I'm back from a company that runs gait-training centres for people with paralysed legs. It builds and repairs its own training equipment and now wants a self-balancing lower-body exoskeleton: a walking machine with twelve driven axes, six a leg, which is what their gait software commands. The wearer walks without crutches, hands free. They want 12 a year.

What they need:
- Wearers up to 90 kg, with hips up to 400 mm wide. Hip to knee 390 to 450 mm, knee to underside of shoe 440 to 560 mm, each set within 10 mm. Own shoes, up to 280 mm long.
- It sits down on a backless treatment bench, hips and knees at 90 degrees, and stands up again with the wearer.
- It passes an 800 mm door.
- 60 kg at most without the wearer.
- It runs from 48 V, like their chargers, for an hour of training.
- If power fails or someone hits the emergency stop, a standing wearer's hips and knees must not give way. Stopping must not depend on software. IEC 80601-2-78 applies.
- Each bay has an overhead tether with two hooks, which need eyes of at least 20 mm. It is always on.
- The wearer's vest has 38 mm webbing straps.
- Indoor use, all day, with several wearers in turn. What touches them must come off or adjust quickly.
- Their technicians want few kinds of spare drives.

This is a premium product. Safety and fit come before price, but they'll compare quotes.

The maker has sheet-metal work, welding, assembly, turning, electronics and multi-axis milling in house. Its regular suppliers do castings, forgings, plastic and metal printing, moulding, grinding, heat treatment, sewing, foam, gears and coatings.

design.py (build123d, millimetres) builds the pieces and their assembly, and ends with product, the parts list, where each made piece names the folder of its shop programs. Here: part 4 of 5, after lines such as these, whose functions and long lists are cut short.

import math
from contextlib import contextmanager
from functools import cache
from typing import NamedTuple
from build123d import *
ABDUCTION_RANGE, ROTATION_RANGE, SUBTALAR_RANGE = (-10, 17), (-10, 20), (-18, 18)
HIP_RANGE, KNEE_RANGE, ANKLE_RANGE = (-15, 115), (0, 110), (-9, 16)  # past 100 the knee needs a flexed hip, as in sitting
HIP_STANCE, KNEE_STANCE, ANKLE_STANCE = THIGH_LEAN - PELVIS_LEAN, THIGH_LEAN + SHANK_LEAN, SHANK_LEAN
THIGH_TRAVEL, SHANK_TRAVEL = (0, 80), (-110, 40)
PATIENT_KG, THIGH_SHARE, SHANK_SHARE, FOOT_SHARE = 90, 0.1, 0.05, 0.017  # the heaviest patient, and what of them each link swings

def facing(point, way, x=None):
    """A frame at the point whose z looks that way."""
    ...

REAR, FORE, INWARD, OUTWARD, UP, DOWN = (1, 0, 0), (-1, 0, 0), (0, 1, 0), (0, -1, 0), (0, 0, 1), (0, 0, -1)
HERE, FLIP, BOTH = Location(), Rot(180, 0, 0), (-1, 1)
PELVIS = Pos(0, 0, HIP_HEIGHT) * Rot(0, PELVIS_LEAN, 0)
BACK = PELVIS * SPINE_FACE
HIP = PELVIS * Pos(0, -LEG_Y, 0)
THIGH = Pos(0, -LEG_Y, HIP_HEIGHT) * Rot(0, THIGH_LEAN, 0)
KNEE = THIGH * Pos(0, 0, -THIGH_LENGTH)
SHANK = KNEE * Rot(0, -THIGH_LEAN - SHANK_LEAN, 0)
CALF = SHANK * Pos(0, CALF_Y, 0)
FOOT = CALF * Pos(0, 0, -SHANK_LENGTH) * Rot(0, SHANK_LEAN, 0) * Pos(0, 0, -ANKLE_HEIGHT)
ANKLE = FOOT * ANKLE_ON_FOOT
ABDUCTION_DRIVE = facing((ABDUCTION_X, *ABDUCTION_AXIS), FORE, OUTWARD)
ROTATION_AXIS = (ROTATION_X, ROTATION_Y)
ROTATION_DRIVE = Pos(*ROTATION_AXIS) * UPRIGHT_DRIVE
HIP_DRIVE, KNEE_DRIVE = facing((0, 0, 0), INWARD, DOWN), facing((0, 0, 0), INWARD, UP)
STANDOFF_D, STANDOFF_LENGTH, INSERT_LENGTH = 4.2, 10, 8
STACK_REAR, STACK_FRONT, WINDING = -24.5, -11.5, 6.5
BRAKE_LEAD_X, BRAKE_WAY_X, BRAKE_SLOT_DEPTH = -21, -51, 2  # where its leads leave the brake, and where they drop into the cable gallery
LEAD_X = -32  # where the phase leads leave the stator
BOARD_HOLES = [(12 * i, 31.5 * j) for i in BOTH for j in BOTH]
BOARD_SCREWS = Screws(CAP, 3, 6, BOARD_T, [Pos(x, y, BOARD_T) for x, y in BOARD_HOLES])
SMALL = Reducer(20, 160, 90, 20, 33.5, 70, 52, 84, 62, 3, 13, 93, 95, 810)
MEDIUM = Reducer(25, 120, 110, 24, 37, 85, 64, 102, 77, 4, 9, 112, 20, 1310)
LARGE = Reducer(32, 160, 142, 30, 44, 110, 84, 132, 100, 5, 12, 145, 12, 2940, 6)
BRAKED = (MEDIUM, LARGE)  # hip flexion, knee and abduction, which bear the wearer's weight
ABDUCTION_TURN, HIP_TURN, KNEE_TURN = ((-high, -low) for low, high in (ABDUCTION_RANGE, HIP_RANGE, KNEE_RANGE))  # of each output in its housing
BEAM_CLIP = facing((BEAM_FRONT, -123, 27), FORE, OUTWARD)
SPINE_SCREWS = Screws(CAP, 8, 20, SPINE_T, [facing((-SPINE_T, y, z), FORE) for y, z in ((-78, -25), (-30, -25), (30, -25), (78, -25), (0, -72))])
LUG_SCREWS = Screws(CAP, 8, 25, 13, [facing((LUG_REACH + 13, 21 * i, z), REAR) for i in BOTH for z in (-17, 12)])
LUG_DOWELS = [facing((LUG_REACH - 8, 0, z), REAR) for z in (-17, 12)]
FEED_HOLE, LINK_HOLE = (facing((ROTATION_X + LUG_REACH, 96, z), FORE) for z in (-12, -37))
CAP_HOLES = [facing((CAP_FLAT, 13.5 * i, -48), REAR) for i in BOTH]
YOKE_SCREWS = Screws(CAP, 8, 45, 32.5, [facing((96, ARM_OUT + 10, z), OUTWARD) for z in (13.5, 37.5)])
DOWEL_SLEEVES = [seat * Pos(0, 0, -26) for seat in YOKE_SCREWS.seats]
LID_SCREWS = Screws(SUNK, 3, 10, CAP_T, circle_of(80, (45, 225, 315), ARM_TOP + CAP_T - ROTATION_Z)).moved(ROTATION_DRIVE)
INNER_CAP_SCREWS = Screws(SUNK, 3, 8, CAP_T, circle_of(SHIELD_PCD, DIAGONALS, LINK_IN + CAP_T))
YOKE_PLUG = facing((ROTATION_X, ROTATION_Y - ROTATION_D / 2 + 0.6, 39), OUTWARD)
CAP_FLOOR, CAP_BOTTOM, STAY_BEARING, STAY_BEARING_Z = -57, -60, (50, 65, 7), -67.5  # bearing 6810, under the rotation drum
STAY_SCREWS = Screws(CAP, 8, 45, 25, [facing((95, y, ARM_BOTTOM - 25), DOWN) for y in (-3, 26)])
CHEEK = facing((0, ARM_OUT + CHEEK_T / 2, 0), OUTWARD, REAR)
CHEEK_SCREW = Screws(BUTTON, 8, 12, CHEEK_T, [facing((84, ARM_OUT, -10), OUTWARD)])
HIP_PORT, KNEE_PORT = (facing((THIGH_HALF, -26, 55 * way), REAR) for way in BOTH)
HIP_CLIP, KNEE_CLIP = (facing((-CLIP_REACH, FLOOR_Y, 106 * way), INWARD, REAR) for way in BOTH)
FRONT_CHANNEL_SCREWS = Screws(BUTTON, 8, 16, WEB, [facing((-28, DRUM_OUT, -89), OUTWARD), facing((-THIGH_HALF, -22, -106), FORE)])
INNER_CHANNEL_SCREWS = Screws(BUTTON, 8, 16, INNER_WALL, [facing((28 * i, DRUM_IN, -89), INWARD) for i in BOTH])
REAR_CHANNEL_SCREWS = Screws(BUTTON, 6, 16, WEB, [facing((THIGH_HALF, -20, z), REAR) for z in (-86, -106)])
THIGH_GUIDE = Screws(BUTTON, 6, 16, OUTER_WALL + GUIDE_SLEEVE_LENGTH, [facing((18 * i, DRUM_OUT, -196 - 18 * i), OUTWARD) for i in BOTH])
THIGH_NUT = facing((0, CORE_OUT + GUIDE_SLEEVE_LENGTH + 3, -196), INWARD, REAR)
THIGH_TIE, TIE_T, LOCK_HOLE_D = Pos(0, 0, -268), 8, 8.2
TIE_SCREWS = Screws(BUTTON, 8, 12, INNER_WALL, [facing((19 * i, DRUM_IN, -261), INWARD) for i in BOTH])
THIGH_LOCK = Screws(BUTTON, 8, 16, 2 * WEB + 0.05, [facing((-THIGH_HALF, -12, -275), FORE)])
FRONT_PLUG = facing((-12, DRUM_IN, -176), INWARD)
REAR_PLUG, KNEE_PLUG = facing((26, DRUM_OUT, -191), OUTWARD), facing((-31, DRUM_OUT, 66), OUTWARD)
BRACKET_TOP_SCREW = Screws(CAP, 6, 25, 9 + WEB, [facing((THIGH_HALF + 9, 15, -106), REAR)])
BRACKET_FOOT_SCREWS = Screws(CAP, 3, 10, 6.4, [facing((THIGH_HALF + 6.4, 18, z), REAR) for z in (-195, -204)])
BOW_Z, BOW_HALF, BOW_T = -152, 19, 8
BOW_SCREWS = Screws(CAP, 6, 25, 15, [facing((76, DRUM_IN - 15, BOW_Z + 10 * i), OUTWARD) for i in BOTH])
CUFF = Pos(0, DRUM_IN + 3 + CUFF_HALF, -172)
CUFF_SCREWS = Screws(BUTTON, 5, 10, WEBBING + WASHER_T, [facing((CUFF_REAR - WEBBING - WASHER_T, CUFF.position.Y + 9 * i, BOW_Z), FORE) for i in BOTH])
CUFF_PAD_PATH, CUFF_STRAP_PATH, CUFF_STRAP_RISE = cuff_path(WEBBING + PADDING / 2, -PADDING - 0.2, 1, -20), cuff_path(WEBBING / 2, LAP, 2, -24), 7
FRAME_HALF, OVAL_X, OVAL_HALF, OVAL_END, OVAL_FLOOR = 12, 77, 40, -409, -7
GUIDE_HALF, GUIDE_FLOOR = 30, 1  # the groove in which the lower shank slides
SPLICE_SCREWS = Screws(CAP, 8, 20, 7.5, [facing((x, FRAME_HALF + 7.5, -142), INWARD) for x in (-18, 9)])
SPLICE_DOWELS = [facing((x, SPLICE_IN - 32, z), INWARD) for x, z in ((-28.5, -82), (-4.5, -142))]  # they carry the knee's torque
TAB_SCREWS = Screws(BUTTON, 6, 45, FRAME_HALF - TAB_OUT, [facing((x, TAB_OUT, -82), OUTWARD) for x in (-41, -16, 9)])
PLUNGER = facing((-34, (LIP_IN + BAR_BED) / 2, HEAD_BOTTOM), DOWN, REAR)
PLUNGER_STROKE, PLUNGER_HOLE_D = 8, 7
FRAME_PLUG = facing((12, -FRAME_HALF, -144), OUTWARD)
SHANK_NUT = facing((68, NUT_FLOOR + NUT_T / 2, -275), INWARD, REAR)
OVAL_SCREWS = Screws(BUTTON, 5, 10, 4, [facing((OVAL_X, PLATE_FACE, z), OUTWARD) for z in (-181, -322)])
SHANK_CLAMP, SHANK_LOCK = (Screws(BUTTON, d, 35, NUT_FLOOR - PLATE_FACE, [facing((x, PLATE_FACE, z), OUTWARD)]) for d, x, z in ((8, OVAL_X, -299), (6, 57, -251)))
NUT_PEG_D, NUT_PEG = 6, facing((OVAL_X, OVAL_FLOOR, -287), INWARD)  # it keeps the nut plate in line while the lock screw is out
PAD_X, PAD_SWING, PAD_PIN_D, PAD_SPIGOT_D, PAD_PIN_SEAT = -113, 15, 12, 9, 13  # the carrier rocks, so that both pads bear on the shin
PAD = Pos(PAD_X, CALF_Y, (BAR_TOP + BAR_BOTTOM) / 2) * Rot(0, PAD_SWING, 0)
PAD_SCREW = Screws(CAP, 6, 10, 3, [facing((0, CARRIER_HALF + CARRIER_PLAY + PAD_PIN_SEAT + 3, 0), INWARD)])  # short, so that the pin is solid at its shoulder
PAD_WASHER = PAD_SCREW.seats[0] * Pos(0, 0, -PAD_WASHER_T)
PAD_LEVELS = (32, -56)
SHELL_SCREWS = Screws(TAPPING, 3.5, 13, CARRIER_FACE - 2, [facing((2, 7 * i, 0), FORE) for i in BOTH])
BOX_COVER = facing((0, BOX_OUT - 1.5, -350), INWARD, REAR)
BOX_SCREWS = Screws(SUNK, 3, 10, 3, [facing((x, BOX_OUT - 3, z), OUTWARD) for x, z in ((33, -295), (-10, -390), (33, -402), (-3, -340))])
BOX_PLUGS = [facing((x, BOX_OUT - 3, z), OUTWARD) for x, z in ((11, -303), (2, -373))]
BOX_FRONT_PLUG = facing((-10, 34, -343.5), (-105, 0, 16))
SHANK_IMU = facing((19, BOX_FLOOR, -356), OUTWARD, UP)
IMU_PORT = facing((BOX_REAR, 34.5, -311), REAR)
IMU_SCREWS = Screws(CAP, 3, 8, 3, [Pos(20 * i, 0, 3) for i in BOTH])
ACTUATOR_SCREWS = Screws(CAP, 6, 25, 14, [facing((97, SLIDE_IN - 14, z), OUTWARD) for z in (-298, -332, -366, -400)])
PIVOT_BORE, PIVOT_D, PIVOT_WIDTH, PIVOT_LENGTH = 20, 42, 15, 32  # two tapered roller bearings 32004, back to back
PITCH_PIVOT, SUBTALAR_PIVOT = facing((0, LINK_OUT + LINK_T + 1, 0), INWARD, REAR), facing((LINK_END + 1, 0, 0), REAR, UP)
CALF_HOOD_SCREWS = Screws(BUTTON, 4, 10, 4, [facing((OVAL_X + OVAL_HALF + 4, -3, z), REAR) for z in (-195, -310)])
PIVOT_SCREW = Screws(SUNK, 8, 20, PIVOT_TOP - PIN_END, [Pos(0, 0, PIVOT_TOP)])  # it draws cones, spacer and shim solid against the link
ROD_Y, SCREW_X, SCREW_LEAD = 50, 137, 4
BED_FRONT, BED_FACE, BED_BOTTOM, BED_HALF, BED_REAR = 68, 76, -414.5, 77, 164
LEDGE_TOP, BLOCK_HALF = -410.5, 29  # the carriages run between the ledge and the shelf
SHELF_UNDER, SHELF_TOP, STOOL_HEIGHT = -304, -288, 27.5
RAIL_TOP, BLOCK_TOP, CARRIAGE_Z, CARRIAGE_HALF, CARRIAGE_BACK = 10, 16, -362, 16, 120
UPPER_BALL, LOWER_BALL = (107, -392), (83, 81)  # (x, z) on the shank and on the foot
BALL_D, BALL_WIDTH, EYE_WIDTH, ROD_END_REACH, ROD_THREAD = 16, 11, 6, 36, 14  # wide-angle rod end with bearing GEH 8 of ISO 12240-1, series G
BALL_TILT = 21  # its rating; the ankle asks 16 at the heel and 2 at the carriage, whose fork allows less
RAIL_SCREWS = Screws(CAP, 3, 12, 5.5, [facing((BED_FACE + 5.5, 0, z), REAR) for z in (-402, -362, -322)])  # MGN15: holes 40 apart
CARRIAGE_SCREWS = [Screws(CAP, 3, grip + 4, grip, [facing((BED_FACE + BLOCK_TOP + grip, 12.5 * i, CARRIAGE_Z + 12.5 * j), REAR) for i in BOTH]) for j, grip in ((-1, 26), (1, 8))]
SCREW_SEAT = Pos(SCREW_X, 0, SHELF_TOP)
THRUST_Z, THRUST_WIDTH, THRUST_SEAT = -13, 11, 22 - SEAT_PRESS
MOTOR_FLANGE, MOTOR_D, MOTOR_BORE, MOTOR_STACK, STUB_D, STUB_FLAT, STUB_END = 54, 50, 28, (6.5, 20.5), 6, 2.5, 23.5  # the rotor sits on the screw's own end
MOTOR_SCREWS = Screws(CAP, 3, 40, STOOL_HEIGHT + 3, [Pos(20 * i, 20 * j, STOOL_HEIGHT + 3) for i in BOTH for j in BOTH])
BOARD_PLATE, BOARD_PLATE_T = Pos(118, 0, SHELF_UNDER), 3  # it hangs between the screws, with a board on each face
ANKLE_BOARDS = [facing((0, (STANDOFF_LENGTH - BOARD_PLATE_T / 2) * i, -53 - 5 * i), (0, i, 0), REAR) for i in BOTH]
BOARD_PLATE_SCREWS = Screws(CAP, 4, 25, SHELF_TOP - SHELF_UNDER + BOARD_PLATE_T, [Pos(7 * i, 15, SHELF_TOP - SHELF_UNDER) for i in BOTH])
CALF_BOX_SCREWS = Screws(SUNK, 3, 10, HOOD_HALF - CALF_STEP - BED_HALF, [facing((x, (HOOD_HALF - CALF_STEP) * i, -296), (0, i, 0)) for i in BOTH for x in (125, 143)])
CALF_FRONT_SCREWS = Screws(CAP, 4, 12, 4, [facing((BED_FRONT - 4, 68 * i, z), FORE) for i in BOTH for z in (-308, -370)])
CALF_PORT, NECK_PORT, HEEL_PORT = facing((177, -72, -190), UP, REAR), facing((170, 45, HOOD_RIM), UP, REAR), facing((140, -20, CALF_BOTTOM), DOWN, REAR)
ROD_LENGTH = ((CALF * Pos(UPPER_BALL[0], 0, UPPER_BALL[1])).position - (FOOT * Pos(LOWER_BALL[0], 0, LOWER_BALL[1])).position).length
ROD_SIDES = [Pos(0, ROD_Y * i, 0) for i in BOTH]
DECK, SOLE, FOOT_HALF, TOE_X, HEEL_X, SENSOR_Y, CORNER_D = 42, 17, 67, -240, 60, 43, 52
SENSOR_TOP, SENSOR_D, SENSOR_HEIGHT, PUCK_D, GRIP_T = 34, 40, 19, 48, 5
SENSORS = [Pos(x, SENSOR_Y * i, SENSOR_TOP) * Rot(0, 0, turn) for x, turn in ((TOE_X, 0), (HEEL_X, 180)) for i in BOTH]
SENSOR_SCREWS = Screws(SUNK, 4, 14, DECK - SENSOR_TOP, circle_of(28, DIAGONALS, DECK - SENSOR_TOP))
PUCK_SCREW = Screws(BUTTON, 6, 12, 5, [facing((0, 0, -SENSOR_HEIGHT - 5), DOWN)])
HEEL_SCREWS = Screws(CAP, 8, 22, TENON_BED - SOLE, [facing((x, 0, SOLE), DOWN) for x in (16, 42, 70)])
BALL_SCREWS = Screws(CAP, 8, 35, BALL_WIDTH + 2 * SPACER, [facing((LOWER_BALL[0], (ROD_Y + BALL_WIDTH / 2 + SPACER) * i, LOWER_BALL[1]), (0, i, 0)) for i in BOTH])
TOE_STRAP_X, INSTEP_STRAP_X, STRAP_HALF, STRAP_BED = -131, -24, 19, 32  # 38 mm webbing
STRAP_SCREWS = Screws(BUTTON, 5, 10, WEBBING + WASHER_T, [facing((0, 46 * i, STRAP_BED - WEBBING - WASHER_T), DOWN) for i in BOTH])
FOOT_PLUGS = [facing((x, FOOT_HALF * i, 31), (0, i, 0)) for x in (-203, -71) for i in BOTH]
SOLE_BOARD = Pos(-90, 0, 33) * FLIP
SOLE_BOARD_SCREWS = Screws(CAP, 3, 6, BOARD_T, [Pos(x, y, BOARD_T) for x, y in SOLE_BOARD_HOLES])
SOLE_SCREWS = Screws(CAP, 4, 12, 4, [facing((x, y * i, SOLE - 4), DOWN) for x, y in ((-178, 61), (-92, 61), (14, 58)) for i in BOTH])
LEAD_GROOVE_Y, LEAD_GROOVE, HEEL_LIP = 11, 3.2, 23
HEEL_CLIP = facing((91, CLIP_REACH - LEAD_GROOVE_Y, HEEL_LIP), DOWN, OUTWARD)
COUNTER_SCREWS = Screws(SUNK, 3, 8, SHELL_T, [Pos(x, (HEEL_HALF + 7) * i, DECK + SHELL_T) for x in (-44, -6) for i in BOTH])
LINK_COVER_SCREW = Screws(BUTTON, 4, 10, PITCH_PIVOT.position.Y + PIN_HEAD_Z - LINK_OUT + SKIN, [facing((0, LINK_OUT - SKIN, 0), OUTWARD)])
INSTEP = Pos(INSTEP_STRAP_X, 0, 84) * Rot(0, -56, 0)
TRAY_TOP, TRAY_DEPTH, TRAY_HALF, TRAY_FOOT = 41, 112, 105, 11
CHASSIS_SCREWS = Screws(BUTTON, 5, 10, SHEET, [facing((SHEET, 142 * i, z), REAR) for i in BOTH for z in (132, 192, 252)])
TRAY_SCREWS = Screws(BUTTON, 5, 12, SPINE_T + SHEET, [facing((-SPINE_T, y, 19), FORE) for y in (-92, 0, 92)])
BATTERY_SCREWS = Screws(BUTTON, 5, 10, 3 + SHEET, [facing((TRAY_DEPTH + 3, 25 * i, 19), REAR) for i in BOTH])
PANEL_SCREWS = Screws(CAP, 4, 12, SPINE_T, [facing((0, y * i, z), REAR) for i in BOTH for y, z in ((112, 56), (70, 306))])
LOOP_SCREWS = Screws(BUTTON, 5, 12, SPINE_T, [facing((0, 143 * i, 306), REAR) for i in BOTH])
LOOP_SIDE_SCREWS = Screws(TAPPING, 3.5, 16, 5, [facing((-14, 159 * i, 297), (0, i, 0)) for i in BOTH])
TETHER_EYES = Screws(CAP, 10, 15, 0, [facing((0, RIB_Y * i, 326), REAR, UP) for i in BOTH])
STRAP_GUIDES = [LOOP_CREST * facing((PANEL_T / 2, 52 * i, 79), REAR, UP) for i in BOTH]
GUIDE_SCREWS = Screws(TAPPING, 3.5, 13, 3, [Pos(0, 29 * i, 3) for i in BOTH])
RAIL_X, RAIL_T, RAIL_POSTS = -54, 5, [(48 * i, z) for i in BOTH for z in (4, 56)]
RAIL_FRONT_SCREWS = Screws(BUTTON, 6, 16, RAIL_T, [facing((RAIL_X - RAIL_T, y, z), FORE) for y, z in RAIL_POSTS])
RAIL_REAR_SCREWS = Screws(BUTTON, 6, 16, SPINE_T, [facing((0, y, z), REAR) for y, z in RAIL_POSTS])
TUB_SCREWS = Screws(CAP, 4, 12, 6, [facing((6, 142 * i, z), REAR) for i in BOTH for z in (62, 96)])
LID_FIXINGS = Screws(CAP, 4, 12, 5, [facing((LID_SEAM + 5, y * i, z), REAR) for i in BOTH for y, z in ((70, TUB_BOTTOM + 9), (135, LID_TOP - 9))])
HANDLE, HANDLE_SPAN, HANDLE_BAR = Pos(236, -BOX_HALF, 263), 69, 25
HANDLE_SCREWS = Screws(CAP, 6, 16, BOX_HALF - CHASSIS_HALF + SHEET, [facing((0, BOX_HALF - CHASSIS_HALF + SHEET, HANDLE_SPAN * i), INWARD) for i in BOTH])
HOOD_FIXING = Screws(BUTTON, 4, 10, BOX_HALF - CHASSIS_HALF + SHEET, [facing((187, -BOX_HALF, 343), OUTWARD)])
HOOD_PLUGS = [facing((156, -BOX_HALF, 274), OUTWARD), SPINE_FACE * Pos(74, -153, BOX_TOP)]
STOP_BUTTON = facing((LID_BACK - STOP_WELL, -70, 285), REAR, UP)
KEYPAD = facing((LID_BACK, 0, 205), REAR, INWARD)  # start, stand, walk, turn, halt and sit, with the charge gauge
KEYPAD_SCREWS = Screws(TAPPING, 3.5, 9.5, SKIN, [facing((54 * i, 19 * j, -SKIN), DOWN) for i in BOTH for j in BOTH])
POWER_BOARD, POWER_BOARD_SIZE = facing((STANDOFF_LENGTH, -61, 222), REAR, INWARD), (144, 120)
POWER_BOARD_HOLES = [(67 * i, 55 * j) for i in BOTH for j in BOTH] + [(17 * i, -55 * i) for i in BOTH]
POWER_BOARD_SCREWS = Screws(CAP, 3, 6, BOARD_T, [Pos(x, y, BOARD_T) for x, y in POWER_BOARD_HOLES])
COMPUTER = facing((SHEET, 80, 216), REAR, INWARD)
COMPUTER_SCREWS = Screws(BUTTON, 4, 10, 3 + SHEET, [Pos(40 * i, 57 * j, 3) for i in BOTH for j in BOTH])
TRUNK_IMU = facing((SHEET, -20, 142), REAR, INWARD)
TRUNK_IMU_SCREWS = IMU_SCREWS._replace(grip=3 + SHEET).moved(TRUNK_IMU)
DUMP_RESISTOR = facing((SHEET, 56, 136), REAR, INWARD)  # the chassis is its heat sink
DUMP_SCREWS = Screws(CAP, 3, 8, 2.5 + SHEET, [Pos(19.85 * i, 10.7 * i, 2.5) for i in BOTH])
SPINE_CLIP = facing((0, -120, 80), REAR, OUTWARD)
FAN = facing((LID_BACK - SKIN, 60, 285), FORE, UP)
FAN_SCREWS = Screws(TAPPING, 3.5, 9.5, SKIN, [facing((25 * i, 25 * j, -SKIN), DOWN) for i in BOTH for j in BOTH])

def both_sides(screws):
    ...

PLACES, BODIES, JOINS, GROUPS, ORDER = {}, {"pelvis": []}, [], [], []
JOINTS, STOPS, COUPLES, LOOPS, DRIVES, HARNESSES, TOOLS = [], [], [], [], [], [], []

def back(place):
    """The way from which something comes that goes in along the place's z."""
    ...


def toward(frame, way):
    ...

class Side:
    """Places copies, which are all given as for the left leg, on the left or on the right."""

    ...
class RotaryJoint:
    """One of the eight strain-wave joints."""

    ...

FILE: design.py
class Leg:
    """One leg, from the pelvis beam down, in the order in which it is built."""

    def __init__(self, name, beam):
        s = self.side = Side(name)
        self.holds, self.parts = {}, {}
        # Rated and peak N m, degrees a second. The peak of the rotation is its reducer's momentary one; it bears 120 over and over.
        self.abduction = RotaryJoint(s, "hip abduction", HIP * ABDUCTION_DRIVE, LARGE, ABDUCTION_TURN, "abduction link", "pelvis", 140, 350, 130)
        self.rotation = RotaryJoint(s, "hip rotation", HIP * ROTATION_DRIVE, SMALL, ROTATION_RANGE, "abduction link", "hip arm", 52, 180, 130)
        self.hip = RotaryJoint(s, "hip flexion", THIGH * HIP_DRIVE, MEDIUM, HIP_TURN, "thigh", "hip arm", 87, 220, 173, HIP * HIP_DRIVE, HIP_STANCE)
        self.knee = RotaryJoint(s, "knee", KNEE * KNEE_DRIVE, MEDIUM, KNEE_TURN, "thigh slider", "shank", 87, 220, 173, SHANK * KNEE_DRIVE, KNEE_STANCE)
        self.build_hip(beam)
        self.build_thigh()
        self.build_shank()
        self.build_ankle()
        self.fit_covers()
        self.fit_cuffs()

    def build_hip(self, beam):
        s, upright = self.side, HIP * Pos(*ROTATION_AXIS)
        self.abduction.prepare(beam)
        self.holds["beam"] = s.clip(PELVIS * BEAM_CLIP)
        s.body = "abduction link"
        with s.group("abduction unit", back(self.abduction.frame)):
            link = s.put("Abduction link*", HIP)
            s.pressed("Dowel 6x16", [upright * dowel for dowel in LUG_DOWELS], link, 40)
            self.holds["feed"], self.holds["link"] = (s.grommet(HIP * hole, link) for hole in (FEED_HOLE, LINK_HOLE))
            self.abduction.fill(link)
        self.abduction.close(True, 1)
        s.body = "abduction link"
        with s.group("rotation unit", toward(HIP, FORE)):
            self.rotation.fill(s.put("Rotation housing", upright))
        s.screw(LUG_SCREWS, upright)
        s.body = "hip arm"
        with s.group("yoke", HIP):
            yoke = s.put("Hip yoke*", HIP)
            self.rotation.prepare(yoke)
            s.pressed("Blanking plug", [HIP * YOKE_PLUG], yoke)
        self.rotation.close(False, 1)
        with s.group("arm", toward(HIP, INWARD), 50):
            self.hip.prepare(s.put("Hip arm*", HIP))
            s.pressed("Dowel sleeve", [HIP * sleeve for sleeve in DOWEL_SLEEVES], self.hip.link, 45)
            s.pressed("Dowel sleeve", [HIP * mouth for mouth in STAY_SCREWS.mouths()], self.hip.link)
        s.screw(YOKE_SCREWS, HIP)

    def build_thigh(self):
        s = self.side
        s.body = "thigh"
        with s.group("thigh unit", back(self.hip.frame)):
            housing = s.put("Hip housing*", THIGH)
            self.hip.fill(housing)
            self.holds["hip port"], self.holds["hip clip"] = s.grommet(THIGH * HIP_PORT, housing), s.clip(THIGH * HIP_CLIP)
            rear = s.put("Thigh rear*", THIGH, toward(THIGH, REAR))
            s.screw(REAR_CHANNEL_SCREWS, THIGH)
            s.body = "thigh slider"
            with s.group("knee unit", toward(THIGH, FORE)):
                slider = s.put("Knee housing*", KNEE)
                self.knee.fill(slider)
                self.holds["knee port"], self.holds["knee clip"] = s.grommet(KNEE * KNEE_PORT, slider), s.clip(KNEE * KNEE_CLIP)
                s.pressed("Blanking plug", [KNEE * KNEE_PLUG], slider)
                sleeves = [s.put("Guide sleeve", THIGH * mouth, THIGH * THIGH_NUT, body="thigh") for mouth in THIGH_GUIDE.mouths()]
                s.put("Thigh nut", THIGH * THIGH_NUT, THIGH * THIGH_NUT, body="thigh", even="XY")
                s.put("Thigh tie", THIGH * THIGH_TIE, THIGH * THIGH_NUT, body="thigh", even="XY")
            s.body = "thigh"
            front = s.put("Thigh front*", THIGH, toward(THIGH, FORE))
            for screws in (THIGH_GUIDE, TIE_SCREWS, FRONT_CHANNEL_SCREWS, INNER_CHANNEL_SCREWS):
                s.screw(screws, THIGH)
            s.pressed("Blanking plug", [THIGH * FRONT_PLUG], front)
            s.pressed("Blanking plug", [THIGH * REAR_PLUG], rear)
            lock, undone = s.lock("thigh lock", THIGH_LOCK, THIGH)
        self.hip.close(True, 1)
        s.slide("thigh length", "thigh", "thigh slider", THIGH * Pos(0, 0, -200), DOWN, THIGH_TRAVEL, after=undone, holds_by=[lock, slider])
        for end in THIGH_TRAVEL:
            s.stop("thigh length", end, sleeves[1], slider)

    def build_shank(self):
        s, outside = self.side, toward(SHANK, OUTWARD)
        s.body = "shank"
        with s.group("knee bracket", self.knee.frame, 110):
            self.knee.prepare(s.put("Knee bracket*", SHANK))
        self.knee.close(False, -1)
        frame = s.put("Shank frame*", SHANK, back(SHANK), 90)
        s.pressed("Blanking plug", [SHANK * FRAME_PLUG], frame)
        peg = s.pressed("Dowel 6x30", [SHANK * NUT_PEG], frame)[0]
        s.pressed("Dowel 8x32", [SHANK * dowel for dowel in SPLICE_DOWELS], self.knee.link, 55)
        s.screw(SPLICE_SCREWS, SHANK)
        s.screw(TAB_SCREWS, SHANK)
        s.put("Oval plate*", SHANK, outside)
        s.screw(OVAL_SCREWS, SHANK)
        s.body = "lower shank"
        with s.group("calf", toward(SHANK, INWARD), 60):
            lower = self.parts["lower shank"] = s.put("Lower shank*", SHANK)
            s.pressed("Blanking plug", [SHANK * BOX_FRONT_PLUG], lower)
            self.parts["imu"] = s.put("Inertial unit", SHANK * SHANK_IMU, outside)
            s.screw(IMU_SCREWS, SHANK * SHANK_IMU)
            self.holds["imu port"] = s.grommet(SHANK * IMU_PORT, lower, "Lead bush")
            s.put("Shank nut", SHANK * SHANK_NUT, SHANK * SHANK_NUT, body="shank", even="XY")
            self.fit_pivot(ANKLE * PITCH_PIVOT, lower)
            s.body = "lower shank"
            self.parts["bed"] = s.put("Actuator bed*", CALF, toward(CALF, INWARD))
            s.screw(ACTUATOR_SCREWS, SHANK)
        s.body = "shank"
        clamp = s.screw(SHANK_CLAMP, SHANK)[0]
        lock, undone = s.lock("shank lock", SHANK_LOCK, SHANK)
        s.slide("shank length", "shank", "lower shank", SHANK * Pos(OVAL_X, GUIDE_FLOOR, -300), DOWN, SHANK_TRAVEL, after=undone, holds_by=[lock, lower])
        for end, stop in zip(SHANK_TRAVEL, (clamp, peg)):
            s.stop("shank length", end, stop, lower)

    def fit_pivot(self, pivot, host):
        """Two tapered roller bearings go into the host, with their spacer between them."""
        s = self.side
        for at in (pivot, pivot * Pos(0, 0, PIVOT_LENGTH) * FLIP):
            if at is not pivot:
                s.put("Pivot spacer", pivot, pivot, body="ankle link")
            cup, cone = s.place("Pivot bearing cup", at), s.place("Pivot bearing cone", at, "ankle link")
            s.step([cup, cone], back(at))
            JOINS.append([cup, host, "press"])

    def close_pivot(self, pivot):
        self.side.body = "ankle link"
        self.side.put("Pivot cap", pivot, pivot, 15)
        self.side.screw(PIVOT_SCREW, pivot)

    def build_ankle(self):
        s, pitch_pivot, subtalar_pivot = self.side, ANKLE * PITCH_PIVOT, ANKLE * SUBTALAR_PIVOT
        s.body = "ankle link"
        with s.group("ankle", toward(ANKLE, OUTWARD), 50):
            link = s.put("Ankle link*", ANKLE)
            for pivot in (pitch_pivot, subtalar_pivot):
                s.put("Pivot pin", pivot, back(pivot), join=(link, "press"))  # chilled, into the link at 110 C
                s.put("Pivot shim", pivot * Pos(0, 0, -1), pivot, 35)
            s.put("Link cover*", ANKLE, toward(ANKLE, OUTWARD), 10)
            s.screw(LINK_COVER_SCREW, ANKLE)
            s.body = "foot"
            with s.group("heel", subtalar_pivot):
                heel = s.put("Heel bracket", FOOT)
                self.fit_pivot(subtalar_pivot, heel)
            self.close_pivot(subtalar_pivot)
        self.close_pivot(pitch_pivot)
        s.hinge("ankle pitch", "lower shank", "ankle link", ANKLE, INWARD, range=[angle - ANKLE_STANCE for angle in ANKLE_RANGE])
        s.hinge("subtalar", "ankle link", "foot", ANKLE, REAR, range=SUBTALAR_RANGE)
        for pitch, roll in zip(ANKLE_RANGE, SUBTALAR_RANGE):
            s.stop("ankle pitch", pitch - ANKLE_STANCE, link, self.parts["lower shank"])
            s.stop("subtalar", roll, link, heel)
        self.motors = [self.build_actuator(*each) for each in zip(("outer", "inner"), ROD_SIDES, BALL_SCREWS.seats)]
        for joint, other, motor, rated, peak, speed in (("ankle pitch", "subtalar", self.motors[0], 105, 190, 170), ("subtalar", "ankle pitch", self.motors[1], 45, 90, 300)):
            DRIVES.append({"joint": s.named(joint), "with": s.named(other), "by": motor, "rated": rated, "peak": peak, "speed": speed, "brake": False})
        s.body = "lower shank"
        with s.group("ankle boards", toward(CALF, REAR)):
            plate = self.parts["board plate"] = s.put("Board plate", CALF * BOARD_PLATE, even="YZ")
            boards = [CALF * BOARD_PLATE * board for board in ANKLE_BOARDS]
            s.clinch(BOARD_PLATE_SCREWS, CALF * BOARD_PLATE, plate)
            s.pressed("Standoff", [board * Pos(*hole, -STANDOFF_LENGTH) for board in boards for hole in BOARD_HOLES], plate, behind=True)
            self.ankle_boards = [s.put("Servo board", board, board) for board in boards]
            for board in boards:
                s.screw(BOARD_SCREWS, board)
        self.parts["boards fixed"] = s.screw(BOARD_PLATE_SCREWS, CALF * BOARD_PLATE)[0]
        self.build_foot()

    def build_actuator(self, name, beside, ball_screw_seat):
        s, f = self.side, CALF * beside
        behind, seat, screw, nut, rod = toward(f, REAR), f * SCREW_SEAT, name + " ball screw", name + " carriage", name + " push rod"
        upper, lower = f * Pos(UPPER_BALL[0], 0, UPPER_BALL[1]), FOOT * beside * Pos(LOWER_BALL[0], 0, LOWER_BALL[1])
        down = facing(upper.position, lower.position - upper.position, INWARD) * Rot(0, 0, 90)
        s.body = "lower shank"
        guide = [s.place("Guide rail", f), s.place("Guide block", f, nut)]
        s.step(guide, f, 130)
        s.screw(RAIL_SCREWS._replace(seats=RAIL_SCREWS.seats[::2]), f)
        s.screw(RAIL_SCREWS._replace(seats=RAIL_SCREWS.seats[1:2]), f, aside={guide[1]: [40 * v for v in s.way(f)]})
        s.body = nut
        with s.group(nut, behind, 110):
            carriage = s.put("Nut carriage", f)
            s.body = rod
            with s.group(rod, back(f), 40):
                s.put("Push rod", down * Pos(0, 0, ROD_LENGTH / 2))
                for end, centre, body in ((down, upper, nut), (down * Pos(0, 0, ROD_LENGTH) * FLIP, lower, "foot")):
                    s.put("Lock nut M8", end * Pos(0, 0, ROD_END_REACH), back(end), 30)
                    s.step([s.place("Rod end", end), s.place("Rod end ball", toward(centre, INWARD), body)], back(end), 30)
            s.body = nut
            s.pressed("Dowel 8x32", [toward(upper * Pos(0, -CARRIAGE_HALF, 0), INWARD)], carriage, 40)
        for screws in CARRIAGE_SCREWS:
            s.screw(screws, f)
        s.body = "foot"
        for base in (Pos(0, 0, -BALL_SCREWS.grip), FLIP):
            s.put("Ball spacer", FOOT * ball_screw_seat * base, toward(FOOT, REAR))
        s.screw(BALL_SCREWS._replace(seats=[ball_screw_seat]), FOOT)
        s.body = "lower shank"
        bearing = [s.place("Screw bearing outer", seat * Pos(0, 0, THRUST_Z)), s.place("Screw bearing inner", seat * Pos(0, 0, THRUST_Z), screw)]
        s.step(bearing, f)
        unit = [s.place("Ball screw", seat, screw), s.place("Ball nut", f * Pos(SCREW_X, 0, CARRIAGE_Z - 6), nut)]
        s.step(unit, back(f), 125)
        s.put("Lock nut M8", seat * Pos(0, 0, THRUST_Z + THRUST_WIDTH), f, body=screw)
        s.put("Lock nut M8", seat * Pos(0, 0, THRUST_Z + THRUST_WIDTH + 4), f, body=screw)
        with s.group(name + " ankle stator", f, 40):
            stator = s.put("Ankle motor", seat, f, 40, (s.put("Motor stool", seat), "glue"))
        motor = [stator, s.put("Ankle rotor", seat, f, 30, (unit[0], "glue"), body=screw)]
        s.put("Encoder magnet", seat * Pos(0, 0, STUB_END), f, 10, (unit[0], "glue"), body=screw)
        self.parts[name + " encoder"] = s.put("Ankle encoder", seat, f, 20)
        s.screw(MOTOR_SCREWS, seat)
        JOINS.extend([[bearing[0], self.parts["bed"], "press"], [bearing[1], unit[0], "press"]])
        s.slide(nut, "lower shank", nut, f * Pos(BED_FACE + RAIL_TOP, 0, CARRIAGE_Z), UP, (LEDGE_TOP + BLOCK_HALF - CARRIAGE_Z, SHELF_UNDER - 6 - CARRIAGE_Z))
        s.hinge(screw, "lower shank", screw, seat)
        s.hinge(rod, nut, rod, down, type="ball", range={"tilt": [-BALL_TILT, BALL_TILT], "lean": [-BALL_TILT, BALL_TILT], "turn": [-6, 6]})
        LOOPS.append({"type": "ball", "between": [s.named(rod), s.named("foot")], "at": s.point(lower), "axis": s.way(down)})
        COUPLES.append({"follows": s.named(screw), "drive": s.named(nut), "ratio": -s.sign * 360 / SCREW_LEAD, "between": unit, "unit": True})
        return motor

    def build_foot(self):
        s, below = self.side, back(FOOT)
        s.body, self.sensors = "foot", []
        with s.group("sole", toward(FOOT, FORE), 160):
            plate = self.parts["foot plate"] = s.put("Foot plate", FOOT)
            s.pressed("Blanking plug", [FOOT * plug for plug in FOOT_PLUGS], plate)
            for at in SENSORS:
                self.sensors.append(s.put("Force sensor", FOOT * at, below))
                s.screw(SENSOR_SCREWS, FOOT * at)
                puck = s.put("Sensor puck", FOOT * at, below)
                s.screw(PUCK_SCREW, FOOT * at)
                s.put("Sole grip", FOOT * at * Pos(0, 0, -SENSOR_TOP), below, join=(puck, "glue"))
            self.parts["sole board"] = s.put("Sole board", FOOT * SOLE_BOARD, below)
            self.parts["sole board screw"] = s.screw(SOLE_BOARD_SCREWS, FOOT * SOLE_BOARD)[0]
            counter, straps = s.put("Heel counter", FOOT, FOOT), []
            s.screw(COUNTER_SCREWS, FOOT)
            s.put("Ankle wrap", FOOT, FOOT, join=(counter, "glue"))
            toe, instep = (FOOT * Pos(x, 0, 0) for x in (TOE_STRAP_X, INSTEP_STRAP_X))
            for piece, at in (("Toe strap", toe), ("Toe flap", toe), ("Stirrup", instep), ("Stirrup", instep * Rot(0, 0, 180)), ("Instep strap", FOOT * INSTEP), ("Instep flap", FOOT * INSTEP)):
                straps.append(s.place(piece, at, even="YZ"))
                s.step(straps[-1:], in_place="threaded")
            JOINS.extend([half, stirrup, "sew"] for half, stirrup in zip(straps[4:], straps[2:]))
            for at in (toe, instep):
                s.fix_strap(STRAP_SCREWS, at)
            s.put("Toe pad", toe, toward(FOOT, FORE), 160, (straps[0], "glue"))
        s.screw(HEEL_SCREWS, FOOT)
        self.holds["heel"] = s.clip(FOOT * HEEL_CLIP, "Lead clip")
        TOOLS.append({"on": plate, "at": s.point(FOOT, -60, 0, DECK), "payload_kg": PATIENT_KG * FOOT_SHARE})

    def fit_covers(self):
        s = self.side
        s.put("Sole cover", FOOT, back(FOOT), 20)
        s.screw(SOLE_SCREWS, FOOT)
        s.body = "lower shank"
        s.step([s.place("Calf front", CALF)], path=s.path(CALF, (UP, 45), (INWARD, 25), (FORE, 250)))
        s.screw(CALF_FRONT_SCREWS, CALF)
        box = s.put("Calf box*", CALF, toward(CALF, REAR), 140)
        s.screw(CALF_BOX_SCREWS, CALF)
        self.holds["neck port"], self.holds["heel port"] = s.grommet(CALF * NECK_PORT, box), s.grommet(CALF * HEEL_PORT, box, "Lead grommet")
        s.body = "shank"
        hood = s.place("Calf hood*", CALF)
        s.step([hood], path=s.path(CALF, (UP, 85), (REAR, 250)))
        s.screw(CALF_HOOD_SCREWS, SHANK)
        self.holds["calf port"] = s.grommet(CALF * CALF_PORT, hood)
        s.body = "lower shank"
        cover = s.put("Sensor cover*", SHANK * BOX_COVER, toward(SHANK, (-1, 0, 1)))
        s.screw(BOX_SCREWS, SHANK)
        s.pressed("Blanking plug", [SHANK * plug for plug in BOX_PLUGS], cover)
        self.knee.cover("Outer cap")
        self.hip.cover("Outer cap")
        cap = self.rotation.cover("Rotation cap")
        self.holds["cap in"], self.holds["cap out"] = (s.grommet(self.rotation.frame * hole, cap) for hole in CAP_HOLES)
        under = self.rotation.frame * Pos(0, 0, STAY_BEARING_Z)
        bearing = [s.place("Stay bearing inner", under), s.place("Stay bearing outer", under, "hip arm")]
        s.step(bearing, back(HIP), 20)
        JOINS.append([bearing[0], cap, "press"])
        s.body = "shank"
        s.put("Inner cap", SHANK * KNEE_DRIVE, SHANK * KNEE_DRIVE)
        s.screw(INNER_CAP_SCREWS, SHANK * KNEE_DRIVE)
        s.body = "hip arm"
        s.put("Hip stay*", HIP, back(HIP), 50)
        s.screw(STAY_SCREWS, HIP)
        s.put("Yoke lid*", HIP, HIP, 20)
        s.screw(LID_SCREWS, HIP)
        s.put("Hip hood*", HIP, HIP, 130)
        s.screw(INNER_CAP_SCREWS, HIP * HIP_DRIVE)
        s.put("Hip cheek", HIP * CHEEK, HIP * CHEEK, even="XY")
        s.screw(CHEEK_SCREW, HIP)

    def fit_cuffs(self):
        s = self.side
        s.body = "thigh"
        with s.group("cuff", toward(THIGH, INWARD), 40):
            bow = s.put("Cuff bow", THIGH * Pos(0, 0, BOW_Z), even="XY")
            s.put("Cuff bracket*", THIGH, toward(THIGH, OUTWARD))
            s.screw(BOW_SCREWS, THIGH)
            strap = s.put("Cuff strap", THIGH * CUFF * Pos(0, 0, CUFF_STRAP_RISE), toward(THIGH, FORE), even="XY")
            s.fix_strap(CUFF_SCREWS, THIGH)
            pad = s.place("Cuff pad", THIGH * CUFF, even="XY")
            s.step([pad], in_place="wound")  # the flat pad is curled into the strap
            JOINS.append([pad, strap, "glue"])
        s.screw(BRACKET_TOP_SCREW, THIGH)
        s.screw(BRACKET_FOOT_SCREWS, THIGH)
        TOOLS.append({"on": bow, "at": s.point(THIGH * CUFF), "payload_kg": PATIENT_KG * THIGH_SHARE})
        s.body = "shin bar"
        with s.group("shin support", toward(SHANK, FORE)):
            bar = s.put("Shin bar*", SHANK)
            s.body, behind, pin = "pad carrier", toward(SHANK * PAD, REAR), SHANK * PAD * PAD_SCREW.mouths()[0]
            with s.group("shin rest", toward(SHANK, REAR), 60):
                carrier = s.put("Pad carrier", SHANK * PAD)
                for at in (SHANK * PAD * Pos(0, 0, z) for z in PAD_LEVELS):
                    shell = s.put("Shin shell", at, behind)
                    s.screw(SHELL_SCREWS, at)
                    s.put("Shin pad", at, behind, join=(shell, "glue"))
            s.body = "shin bar"
            s.put("Pad pin", pin, back(pin), 45)
            s.put("Washer M6", SHANK * PAD * PAD_WASHER, pin, 15)
            s.screw(PAD_SCREW, SHANK * PAD)
        s.hinge("pad carrier", "shin bar", "pad carrier", SHANK * PAD, INWARD, range=[-2 * PAD_SWING, 0], holds_by="load")
        for end in (-2 * PAD_SWING, 0):
            s.stop("pad carrier", end, carrier, bar)
        TOOLS.append({"on": carrier, "at": s.point(CALF, 0, 0, -180), "payload_kg": PATIENT_KG * SHANK_SHARE})
        plunger = [s.place("Plunger body", SHANK * PLUNGER, "shank"), s.place("Plunger knob", SHANK * PLUNGER, "plunger"), s.place("Plunger button", SHANK * PLUNGER, "plunger")]
        s.step(plunger, SHANK * PLUNGER, 40)
        s.slide("plunger", "shank", "plunger", SHANK * PLUNGER, UP, (0, PLUNGER_STROKE), holds_by=plunger[:2])
        s.slide("shin bar", "shank", "shin bar", SHANK * Pos(-25, -5, PAD.position.Z), FORE, (0, 60), comes_out=True, after={s.named("plunger"): PLUNGER_STROKE}, holds_by=[plunger[1], bar])

class BackUnit:
    def __init__(self, legs):
        s = self.side = Side("back")
        behind, ahead = toward(BACK, REAR), toward(BACK, FORE)
        s.put("Spine", BACK, ahead)
        s.screw(SPINE_SCREWS, BACK)
        with s.group("tray", behind):
            tray = s.put("Battery tray", BACK)
            s.clinch(TRAY_SCREWS, BACK, tray)
            s.clinch(BATTERY_SCREWS, BACK, tray)
        s.screw(TRAY_SCREWS, BACK)
        with s.group("back frame", ahead):
            panel = s.put("Back panel", BACK)
            s.inserts(PANEL_SCREWS, BACK, panel)
            loop = s.put("Back loop", BACK, BACK)
            s.inserts(LOOP_SCREWS, BACK, loop)
            s.screw(LOOP_SIDE_SCREWS, BACK)
            for guide in STRAP_GUIDES:
                s.put("Strap guide", BACK * guide, BACK * guide)
                s.screw(GUIDE_SCREWS, BACK * guide)
        s.screw(PANEL_SCREWS, BACK)
        s.screw(LOOP_SCREWS, BACK)
        for y, z in RAIL_POSTS:
            s.put("Rail post", BACK * facing((RAIL_X, y, z), REAR), ahead)
        s.screw(RAIL_REAR_SCREWS, BACK)
        s.put("Harness rail", BACK, ahead)
        s.screw(RAIL_FRONT_SCREWS, BACK)
        with s.group("electronics", behind):
            chassis = s.put("Chassis", BACK)
            s.clinch(both_sides(HOOD_FIXING), PELVIS, chassis)
            s.clinch(COMPUTER_SCREWS, BACK * COMPUTER, chassis)
            s.clinch(TRUNK_IMU_SCREWS, BACK, chassis)
            s.clinch(DUMP_SCREWS, BACK * DUMP_RESISTOR, chassis)
            s.pressed("Standoff", [BACK * POWER_BOARD * Pos(*hole, -STANDOFF_LENGTH) for hole in POWER_BOARD_HOLES], chassis, behind=True)
            self.board = s.put("Power board", BACK * POWER_BOARD, behind, 120)
            s.screw(POWER_BOARD_SCREWS, BACK * POWER_BOARD)
            self.computer = s.put("Computer", BACK * COMPUTER, behind, 120)
            s.screw(COMPUTER_SCREWS, BACK * COMPUTER)
            self.imu = s.put("Inertial unit", BACK * TRUNK_IMU, behind, 120)
            s.screw(TRUNK_IMU_SCREWS, BACK)
            self.resistor = s.put("Dump resistor", BACK * DUMP_RESISTOR, behind, 120)
            s.screw(DUMP_SCREWS, BACK * DUMP_RESISTOR)
        s.screw(CHASSIS_SCREWS, BACK)
        for leg in legs:
            leg.side.body = "pelvis"
            leg.holds["spine"] = leg.side.clip(BACK * SPINE_CLIP)
            leg.abduction.cover("Abduction cover*", HIP)
        for eye in TETHER_EYES.seats:
            s.put("Tether eye", BACK * eye, behind, 20)
        self.tub = s.put("Battery tub", PELVIS, toward(PELVIS, REAR), 170)
        s.screw(TUB_SCREWS, BACK)
        self.hood = s.put("Electronics hood", PELVIS, toward(PELVIS, REAR), 170)
        s.inserts(LID_FIXINGS._replace(seats=LID_FIXINGS.seats[0::2]), PELVIS, self.tub)
        s.inserts(LID_FIXINGS._replace(seats=LID_FIXINGS.seats[1::2]), PELVIS, self.hood)
        for leg in legs:
            leg.side.body = "pelvis"
            leg.side.put("Handle", PELVIS * HANDLE, toward(PELVIS, OUTWARD), even="YZ")
            leg.side.screw(HANDLE_SCREWS, PELVIS * HANDLE)
            leg.side.screw(HOOD_FIXING, PELVIS)
            leg.side.pressed("Blanking plug", [PELVIS * plug for plug in HOOD_PLUGS], self.hood)
        self.battery = s.put("Battery", BACK, behind, 150)
        s.screw(BATTERY_SCREWS, BACK)
        with s.group("lid", toward(PELVIS, REAR), 60):
            s.put("Vented lid", PELVIS)
            self.button = s.put("Stop button", PELVIS * STOP_BUTTON, PELVIS * STOP_BUTTON, 80)
            s.put("Stop button nut", PELVIS * STOP_BUTTON * Pos(0, 0, -8), back(PELVIS * STOP_BUTTON), 45)
            self.fan = s.put("Fan", PELVIS * FAN, PELVIS * FAN)
            s.screw(FAN_SCREWS, PELVIS * FAN)
            self.keypad = s.put("Keypad", PELVIS * KEYPAD, PELVIS * KEYPAD)
            s.screw(KEYPAD_SCREWS, PELVIS * KEYPAD)
        s.screw(LID_FIXINGS, PELVIS)


# Rails:  48 V from the battery (AWG10, 25 A fuse) through two DC contactors in series to a bus for each leg (AWG16, 12 A fuse); the fuses
#         are time-lag, and the computer holds a leg to 12 A without end and 30 A for a second, and both together to 45 A;
#         12 V 5 A from the power board, ahead of the contactors, for the supervisor and four fused branches: computer with trunk inertial
#         unit (4 A), stop chain with its coils (1 A), keypad and fan (0.375 A each);
#         12 V 1 A and 3.3 V on each servo board for its gates, encoders, brake and two serial ports, while its bus is above 31 V.
# Drives: each of the twelve motors hangs on J3 of its own servo board (100 V bridge, 30 A peak). Each leg has its own CAN FD bus, a twisted
#         pair whose screen is grounded at the power board only. It runs with the 48 V from board to board: abduction, rotation, hip, knee,
#         inner and outer ankle, whose jumper closes the terminator. Above 58 V a chopper burns the braking energy in the dump resistor (3.5 A fuse).
# Brakes: abduction, hip flexion and knee each have a spring-applied brake on the rotor shaft. It hangs on J8 of the joint's board (AWG26),
#         which lifts it with 12 V 0.67 A, at abduction 0.83 A, and then holds it off at half duty.
# Inputs: the rotor and output encoders of a rotary joint are on its board; an ankle motor's encoder is on one serial port, and the other
#         takes the shank's inertial unit (outer) or the sole board (inner), which reads the four force sensors. The keypad hangs on the
#         supervisor, which warns of a low battery; the therapist's remote and the vest's lean sensor reach the computer by radio.
# Stop:   the halt key has the computer set both feet down. The stop button needs no software: its two contacts, behind the dump resistor's
#         thermostat, carry the contactors' coils through self-holding relays, which only the start key's own contact sets again, and which
#         also drop if the supervisor hangs. Whenever a relay is out, each leg's bus is shorted through 0.47 ohm within 0.1 s: the servo boards
#         lose their supply, the motors slow by their own voltage, and the springs close the brakes, which hold hips and knees where they are.
BUS_NETS, CAN_NETS, PHASES, BRAKE_NETS = ["GND", "+48V"], ["CANH", "CANL", "SCREEN"], ["U", "V", "W"], ["+12V", "BRAKE"]
AUX_NETS, SOLE_NETS = [["+12V", "GND", f"TX{k}", f"RX{k}"] for k in (1, 2)], ["+12V", "GND", "RX", "TX"]
LEG_NETS = {side: (["GND", side.upper()], [f"CANH{k}", f"CANL{k}", "GND"]) for k, side in enumerate(("left", "right"), 1)}
COMPUTER_NETS, FAN_NETS, KEYPAD_NETS = ["COMPUTER", "CANH1", "CANH2", "GND", "CANL1", "CANL2"], ["FAN", "GND"], ["KEYPAD", "GND", "RX", "TX", "START"]
THERMOSTAT_NETS, STOP_NETS, DUMP_NETS = ["CHAIN", "COOL"], ["COOL", "STOP_A", "COOL", "STOP_B"], ["DUMP", "DUMP_FEED"]
LEG_AMPS, BATTERY_AMPS, BRAKE_OHMS = 12, 25, 18
BUS_WIRES = [(f"AWG16 silicone {colour}", LEG_AMPS) for colour in ("black", "red")]
CAN_CABLE, CAN_CORES = {"kind": "2x0.14 screened twisted pair, robot cable", "d": 3.2}, ("white", "blue", "screen")
PHASE_WIRES = [(f"AWG20 silicone {colour}", 9) for colour in ("yellow", "green", "blue")]
SIGNAL_WIRES = [(f"AWG28 silicone {colour}", 0.1) for colour in ("red", "black", "white", "blue", "yellow")]
BRAKE_WIRES = [(f"AWG26 PTFE {colour}", 0.9) for colour in ("red", "blue")]
THREADED = {"fitted_in_place": True}  # the crimped contacts click into their housing once they have passed the hole
FREE_LENGTHS = {  # between the ends and holds of each harness; the last two of a bus are the tails of its CAN cable
    "left pelvis bus": [120, 135, 155, 105, 120, 110], "right pelvis bus": [220, 135, 155, 105, 225, 110], "rotation bus": [105, 76, 22.5, 110, 24], "hip bus": [22.5, 400, 65, 24, 75],
    "thigh bus": [100, 290, 100, 105, 105], "knee bus": [65, 312, 240, 80, 80, 80], "ankle bus": [80], "ankle CAN": [85], "hip abduction motor": [25], "hip rotation motor": [25],
    "hip flexion motor": [25], "knee motor": [25], "outer ankle motor": [140], "outer ankle encoder": [135], "inner ankle motor": [150],
    "inner ankle encoder": [145], "shank inertial unit": [45, 80, 80], "sole lead": [56, 90, 205, 75, 85], "outer toe sensor": [105],
    "inner toe sensor": [105], "outer heel sensor": [110], "inner heel sensor": [110], "computer": [80], "inertial unit": [60], "stop": [180],
    "battery": [110], "fan": [240], "keypad": [270], "dump resistor": [90], "thermostat": [145],
    "hip abduction brake": [15, 76], "hip flexion brake": [15, 76], "knee brake": [15, 76],
}


def sensor_nets(k):
    return ["+3V3", "GND", f"FX{k}", f"FY{k}", f"FZ{k}"]


def plug(board, number):
    return {"board": board, "ref": f"J{number}", "keyed": "labelled; a servo board's two 48 V sockets are in parallel, as are its two CAN sockets, so either serves"}


def lead(s, copy, frame, at, out, by="lead", row=INWARD):
    return {"on": copy, "by": by, "at": s.point(frame, *at), "out": s.way(frame, out), "row": s.way(frame, row)}


def run_lengths(s, name):
    return FREE_LENGTHS.get(name) or FREE_LENGTHS[s.named(name)]


def paired(nets, far_nets):
    return [a if a == b else f"{a}>{b}" for a, b in zip(nets, far_nets or nets)]


def harness(s, name, after, nets, wires, *way, far_nets=None):
    """Pin to like pin between two ends. The way lists ends, holds and lists of points; a word is the cover of its stretch."""
    ends, holds, runs, lengths = {"a": way[0], "b": way[-1]}, {}, [{"via": ["a"]}], iter(run_lengths(s, name))
    for item in way[1:]:
        if isinstance(item, str):
            runs[-1]["cover"] = item
        elif isinstance(item, list):
            runs[-1]["via"] += item
        else:
            key = "b" if item is way[-1] else f"h{len(holds) + 1}"
            runs[-1]["via"].insert(1, next(lengths))
            runs[-1]["via"].append(key)
            if key != "b":
                holds[key] = item
                runs.append({"via": [key]})
    HARNESSES.append({"name": s.named(name), "after": after, "ends": ends, "holds": holds, "runs": runs,
                      "wires": [[net, f"a.{k}", f"b.{k}", *wire] for k, (net, wire) in enumerate(zip(paired(nets, far_nets), wires), 1)]})
    return HARNESSES[-1]


def can_cable(start, end, nets=CAN_NETS):
    cores = [[net, str(k), str(k), colour, 0.05] for k, (net, colour) in enumerate(zip(paired(nets, CAN_NETS), CAN_CORES), 1)]
    return [CAN_CABLE | {"from": start, "to": end, "cores": cores}]


class Tails(NamedTuple):
    """An end of a bus: its 48 V plug and its CAN plug, and the points by which each is led from there to the first hold."""

    power: dict
    can: dict
    power_way: list
    can_way: list


def bus(s, name, after, start, *way, end, nets=(BUS_NETS, CAN_NETS)):
    """The 48 V pair and the CAN cable run together from the first hold to the last; both plugs pass a grommet's hole."""
    loom = harness(s, name, after, nets[0], BUS_WIRES, start.power, start.power_way, *way, end.power_way[::-1], end.power, far_nets=BUS_NETS)
    first, last = run_lengths(s, name)[-2:]
    loom["ends"] |= {"c": start.can, "d": end.can}
    loom["runs"] += [["c", first, *start.can_way, "h1"], [f"h{len(loom['holds'])}", last, *end.can_way[::-1], "d"]]
    loom["cables"] = can_cable("c", "d", nets[1])


def wire_leg(leg, back_unit):
    s, holds, parts, (outer, inner) = leg.side, leg.holds, leg.parts, leg.ankle_boards
    at = lambda frame, *points: [s.point(frame, *p) for p in points]
    aux = lambda side: 0 if side == s.sign else 1  # of a pair of sockets, the one on that side of the board's y
    tails = lambda board, side, frame=HERE, power=(), can=(): Tails(plug(board, 1 + aux(side)), plug(board, 6 + aux(side)), at(frame, *power), at(frame, *can))
    taped = lambda on, point, way, frame=CALF: {"by": "tape", "on": parts[on], "at": s.point(frame, *point), "along": s.way(frame, way)}
    late = lambda name: holds[name] | {"after": holds[name]["by"]}  # split grommets that go on after their cover

    number, across_box = (2, [(46, -120, 150), (26, -124, 128)]) if s.sign > 0 else (3, [(56, 8, 156), (42, -30, 138), (30, -108, 132)])
    feed = at(BACK, *across_box, (8, -128, 104))
    bus(s, "pelvis bus", holds["spine"]["by"], Tails(plug(back_unit.board, number), plug(back_unit.board, number + 5), feed, feed),
        holds["spine"], "braid", at(PELVIS, (136, -128, 100), (143, -128, 68)), holds["beam"],
        "braid", at(PELVIS, (156, -138, -5), (156, -166, -24), (180, -186, -20)), holds["feed"],
        end=tails(leg.abduction.board, -1, HIP, [(267, 122, -17), (248, 100, -14)], [(268, 120, -6), (248, 96, -8)]), nets=LEG_NETS[s.name])
    bus(s, "rotation bus", leg.rotation.closed, tails(leg.abduction.board, 1, HIP, [(267, 122, -32), (248, 100, -35)], [(268, 120, -43), (248, 96, -41)]), holds["link"],
        "braid", at(HIP, (202, 100, -39), (178, 96, -43)), late("cap in"), end=tails(leg.rotation.board, 1))
    port = lambda way: ([(7, -46, 44 * way), (20, -29, 50 * way)], [(17, -45, 46 * way), (27, -29, 48 * way)])
    bus(s, "hip bus", leg.hip.closed, tails(leg.rotation.board, -1), late("cap out"),
        "braid", at(HIP, (141, 98, -56), (126, 88, -100), (102, 40, -150), (88, -16, -140), (78, -27, -75)), holds["hip port"], end=tails(leg.hip.board, 1, THIGH, *port(-1)))
    neck = lambda way: ([(-7, -45, 43 * way), (-3, -28, 49 * way), (1, -22, 64 * way)], [(-17, -45, 44 * way), (-9, -28, 50 * way), (-4, -22, 64 * way)])
    bus(s, "thigh bus", "@" + s.named("knee unit"), tails(leg.hip.board, -1, THIGH, *neck(-1)), holds["hip clip"],
        "braid", at(THIGH, (2, -20, -128), (24, 0, -146), (0, 16, -168), (-26, -4, -190), (0, -12, -210), (24, 6, -230), (4, -18, -252)), holds["knee clip"],
        end=tails(leg.knee.board, 1, KNEE, *neck(1)))
    bus(s, "knee bus", parts["boards fixed"], tails(leg.knee.board, -1, KNEE, *port(1)), holds["knee port"],
        "white spiral", at(KNEE, (75, -24, 50), (126, -6, 22), (172, 20, -24), (202, 48, -82)), late("calf port"),
        "braid", at(CALF, (180, -66, -235), (182, -40, -275), (178, 0, -288), (172, 36, -300)), late("neck port"),  # this slack takes up the shank's setting
        end=tails(inner, 1, CALF, [(160, 22, -366), (168, 40, -352)], [(160, 20, -379), (168, 44, -360)]))
    link = tails(inner, -1, CALF, [(160, 0, -357)], [(158, 10, -345), (168, 0, -357), (158, -10, -369)]), tails(outer, -1)
    harness(s, "ankle bus", parts["boards fixed"], BUS_NETS, BUS_WIRES, link[0].power, link[0].power_way, link[1].power)
    harness(s, "ankle CAN", parts["boards fixed"], [], [], link[0].can, link[0].can_way, link[1].can)["cables"] = can_cable("a", "b")

    for joint in (leg.abduction, leg.rotation, leg.hip, leg.knee):
        harness(s, joint.name + " motor", joint.last, PHASES, PHASE_WIRES, lead(s, joint.stator, joint.frame, (LEAD_X, 0, STACK_REAR - WINDING), DOWN),
                at(joint.frame, (LEAD_X - 3, 0, -43)), plug(joint.board, 3))
        if joint.reducer in BRAKED:
            harness(s, joint.name + " brake", joint.brake, BRAKE_NETS, BRAKE_WIRES, lead(s, joint.brake, joint.frame, (BRAKE_LEAD_X, 0, 0.6), FORE), joint.potted,
                    at(joint.frame, (BRAKE_WAY_X + 4, 0, -1), (BRAKE_WAY_X, 0, -5), (BRAKE_WAY_X, 0, -14), (BRAKE_WAY_X, -4 * s.sign, -32), (-44, -8 * s.sign, -41)),
                    plug(joint.board, 8) | THREADED | {"after": joint.last})
    for name, side, board, (motor, rotor) in zip(("outer", "inner"), BOTH, leg.ankle_boards, leg.motors):
        level = (BOARD_PLATE * ANKLE_BOARDS[side > 0]).position.Z
        harness(s, name + " ankle motor", rotor, PHASES, PHASE_WIRES, lead(s, motor, CALF, (SCREW_X, 27 * side, SHELF_TOP + 24), (0, -side, 0), row=REAR),
                at(CALF, (130, 10 * side, -266), (96, 9 * side, -278), (84, 9 * side, -305), (78, 11 * side, level + 14)), plug(board, 3) | {"after": parts["boards fixed"]})
        harness(s, name + " ankle encoder", parts["boards fixed"], AUX_NETS[aux(-side)], SIGNAL_WIRES,
                lead(s, parts[name + " encoder"], CALF, (SCREW_X, 33 * side, SHELF_TOP + 33), (0, -side, 0), row=REAR),
                at(CALF, (128, 17 * side, -258), (100, 16 * side, -276), (92, 16 * side, -300), (95, 26 * side, level + 26)), plug(board, 4 + aux(-side)))
    harness(s, "shank inertial unit", parts["boards fixed"], AUX_NETS[aux(-1)], SIGNAL_WIRES, lead(s, parts["imu"], SHANK * SHANK_IMU, (15, 0, 9), REAR),
            "sleeve", at(SHANK, (21, 31, -320)), holds["imu port"],
            "sleeve", at(SHANK, (60, 36, -315)) + at(CALF, (65, -76, -318)), taped("bed", (BED_FRONT - 1.5, -50, -326), (0, 1, -1)),
            "sleeve", at(CALF, (66, -30, -348), (74, -24, -358), (94, -27, -364)), plug(outer, 4 + aux(-1)) | THREADED)
    harness(s, "sole lead", holds["heel"]["by"], AUX_NETS[aux(1)], SIGNAL_WIRES, plug(inner, 4 + aux(1)),
            "sleeve", at(CALF, (96, 23, -382), (84, 14, -402)), taped("bed", (BED_FACE + 5, 0, LEDGE_TOP + 1.5), OUTWARD),
            "sleeve", at(CALF, (92, -20, -410), (130, -20, -418)), late("heel port"),
            "sleeve", at(FOOT, (146, -30, 115), (156, -32, 70), (138, -18, 28), (108, -11, 19)), holds["heel"],
            taped("foot plate", (20, -LEAD_GROOVE_Y, SOLE + LEAD_GROOVE - 1.5), FORE, FOOT), at(FOOT, (-12, -LEAD_GROOVE_Y, 20), (-38, -2, 28)), plug(parts["sole board"], 5), far_nets=SOLE_NETS)
    for k, (sensor, place) in enumerate(zip(leg.sensors, SENSORS)):
        number, side = 1 + (k if s.sign > 0 else k ^ 1), BOTH[k % 2]
        way = [(-200, 42, 28), (-160, 24, 27)] if k < 2 else [(0, 43, 26), (-22, 30, 25)]
        harness(s, f"{('outer', 'inner')[k % 2]} {('toe', 'heel')[k // 2]} sensor", parts["sole board screw"], sensor_nets(number), SIGNAL_WIRES,
                lead(s, sensor, FOOT * place, (SENSOR_D / 2, 0, -5), REAR), at(FOOT, *[(x, y * side, z) for x, y, z in way]), plug(parts["sole board"], number))


def wire_up(legs, unit):
    for leg in legs:
        wire_leg(leg, unit)
    s = unit.side
    at = lambda *points: [s.point(BACK, *p) for p in points]
    socket = lambda by, y: lead(s, unit.computer, BACK * COMPUTER, (-52, y, 24), FORE, by)
    pairs = [("AWG20 red", 2.5), ("AWG24 white", 0.05), ("AWG24 yellow", 0.05), ("AWG20 black", 2.5), ("AWG24 blue", 0.05), ("AWG24 green", 0.05)]
    harness(s, "computer", unit.imu, COMPUTER_NETS, pairs, plug(unit.board, 4), "twisted", at((52, -20, 266), (44, -10, 250)), socket("Micro-Fit 2x3", 30))
    harness(s, "inertial unit", unit.imu, SOLE_NETS, SIGNAL_WIRES, lead(s, unit.imu, BACK * TRUNK_IMU, (8, 6, 13), UP), at((30, -4, 152), (30, 10, 174)), socket("JST GH 4", -35))
    harness(s, "dump resistor", unit.resistor, DUMP_NETS, [("AWG18 silicone orange", 3), ("AWG18 silicone red", 3)], plug(unit.board, 10),
            "twisted", at((54, -2, 168), (48, 8, 146), (30, 14, 138)), lead(s, unit.resistor, BACK * DUMP_RESISTOR, (-25, 0, 9), FORE))
    harness(s, "thermostat", unit.resistor, THERMOSTAT_NETS, [("AWG24 silicone white", 0.6)] * 2, plug(unit.board, 11),
            "twisted", at((44, -52, 160), (48, -20, 132), (34, 30, 124)), lead(s, unit.resistor, BACK * DUMP_RESISTOR, (-8, 0, 17), FORE))
    harness(s, "stop", unit.battery, STOP_NETS, [(f"AWG22 {colour}", 0.3) for colour in ("red", "yellow", "red", "orange")],
            plug(unit.board, 5), "twisted", at((50, -84, 270), (66, -122, 252), (60, -96, 224)), lead(s, unit.button, PELVIS * STOP_BUTTON, (0, 0, -42), DOWN, "screw") | {"pitch": 4})
    harness(s, "battery", unit.battery, ["GND", "BATTERY"], [(f"AWG10 silicone {colour}", BATTERY_AMPS) for colour in ("black", "red")],
            lead(s, unit.battery, BACK, (84, -84, TRAY_TOP + 70), UP), at((82, -84, 156)), plug(unit.board, 1))
    harness(s, "fan", unit.battery, FAN_NETS, [("AWG22 red", 0.13), ("AWG22 black", 0.13)],
            plug(unit.board, 6), "twisted", at((54, -46, 270), (90, -36, 215), (110, -10, 190), (140, 8, 215)), lead(s, unit.fan, PELVIS * FAN, (0, -30, 8), OUTWARD, row=REAR))
    harness(s, "keypad", unit.battery, KEYPAD_NETS, SIGNAL_WIRES, plug(unit.board, 9),
            "sleeve", at((54, -28, 272), (84, 10, 230), (96, 30, 170), (130, 8, 148)), lead(s, unit.keypad, PELVIS * KEYPAD, (0, 0, 0), DOWN))


# ---------------------------------------------------------------- the list of pieces
HARD_ALUMINIUM, ALUMINIUM, SHEET_ALUMINIUM, STEEL = "aluminium 7075-T6", "aluminium 6061-T6", "aluminium 5052-H32", "alloy steel 42CrMo4"
STAINLESS_BAR, STAINLESS_SHEET = "stainless steel 303", "stainless steel 304"
ANODISED, SILVER, GRAPHITE = "aluminium", "#b9bcb8 paint", "#3a3c3a paint"
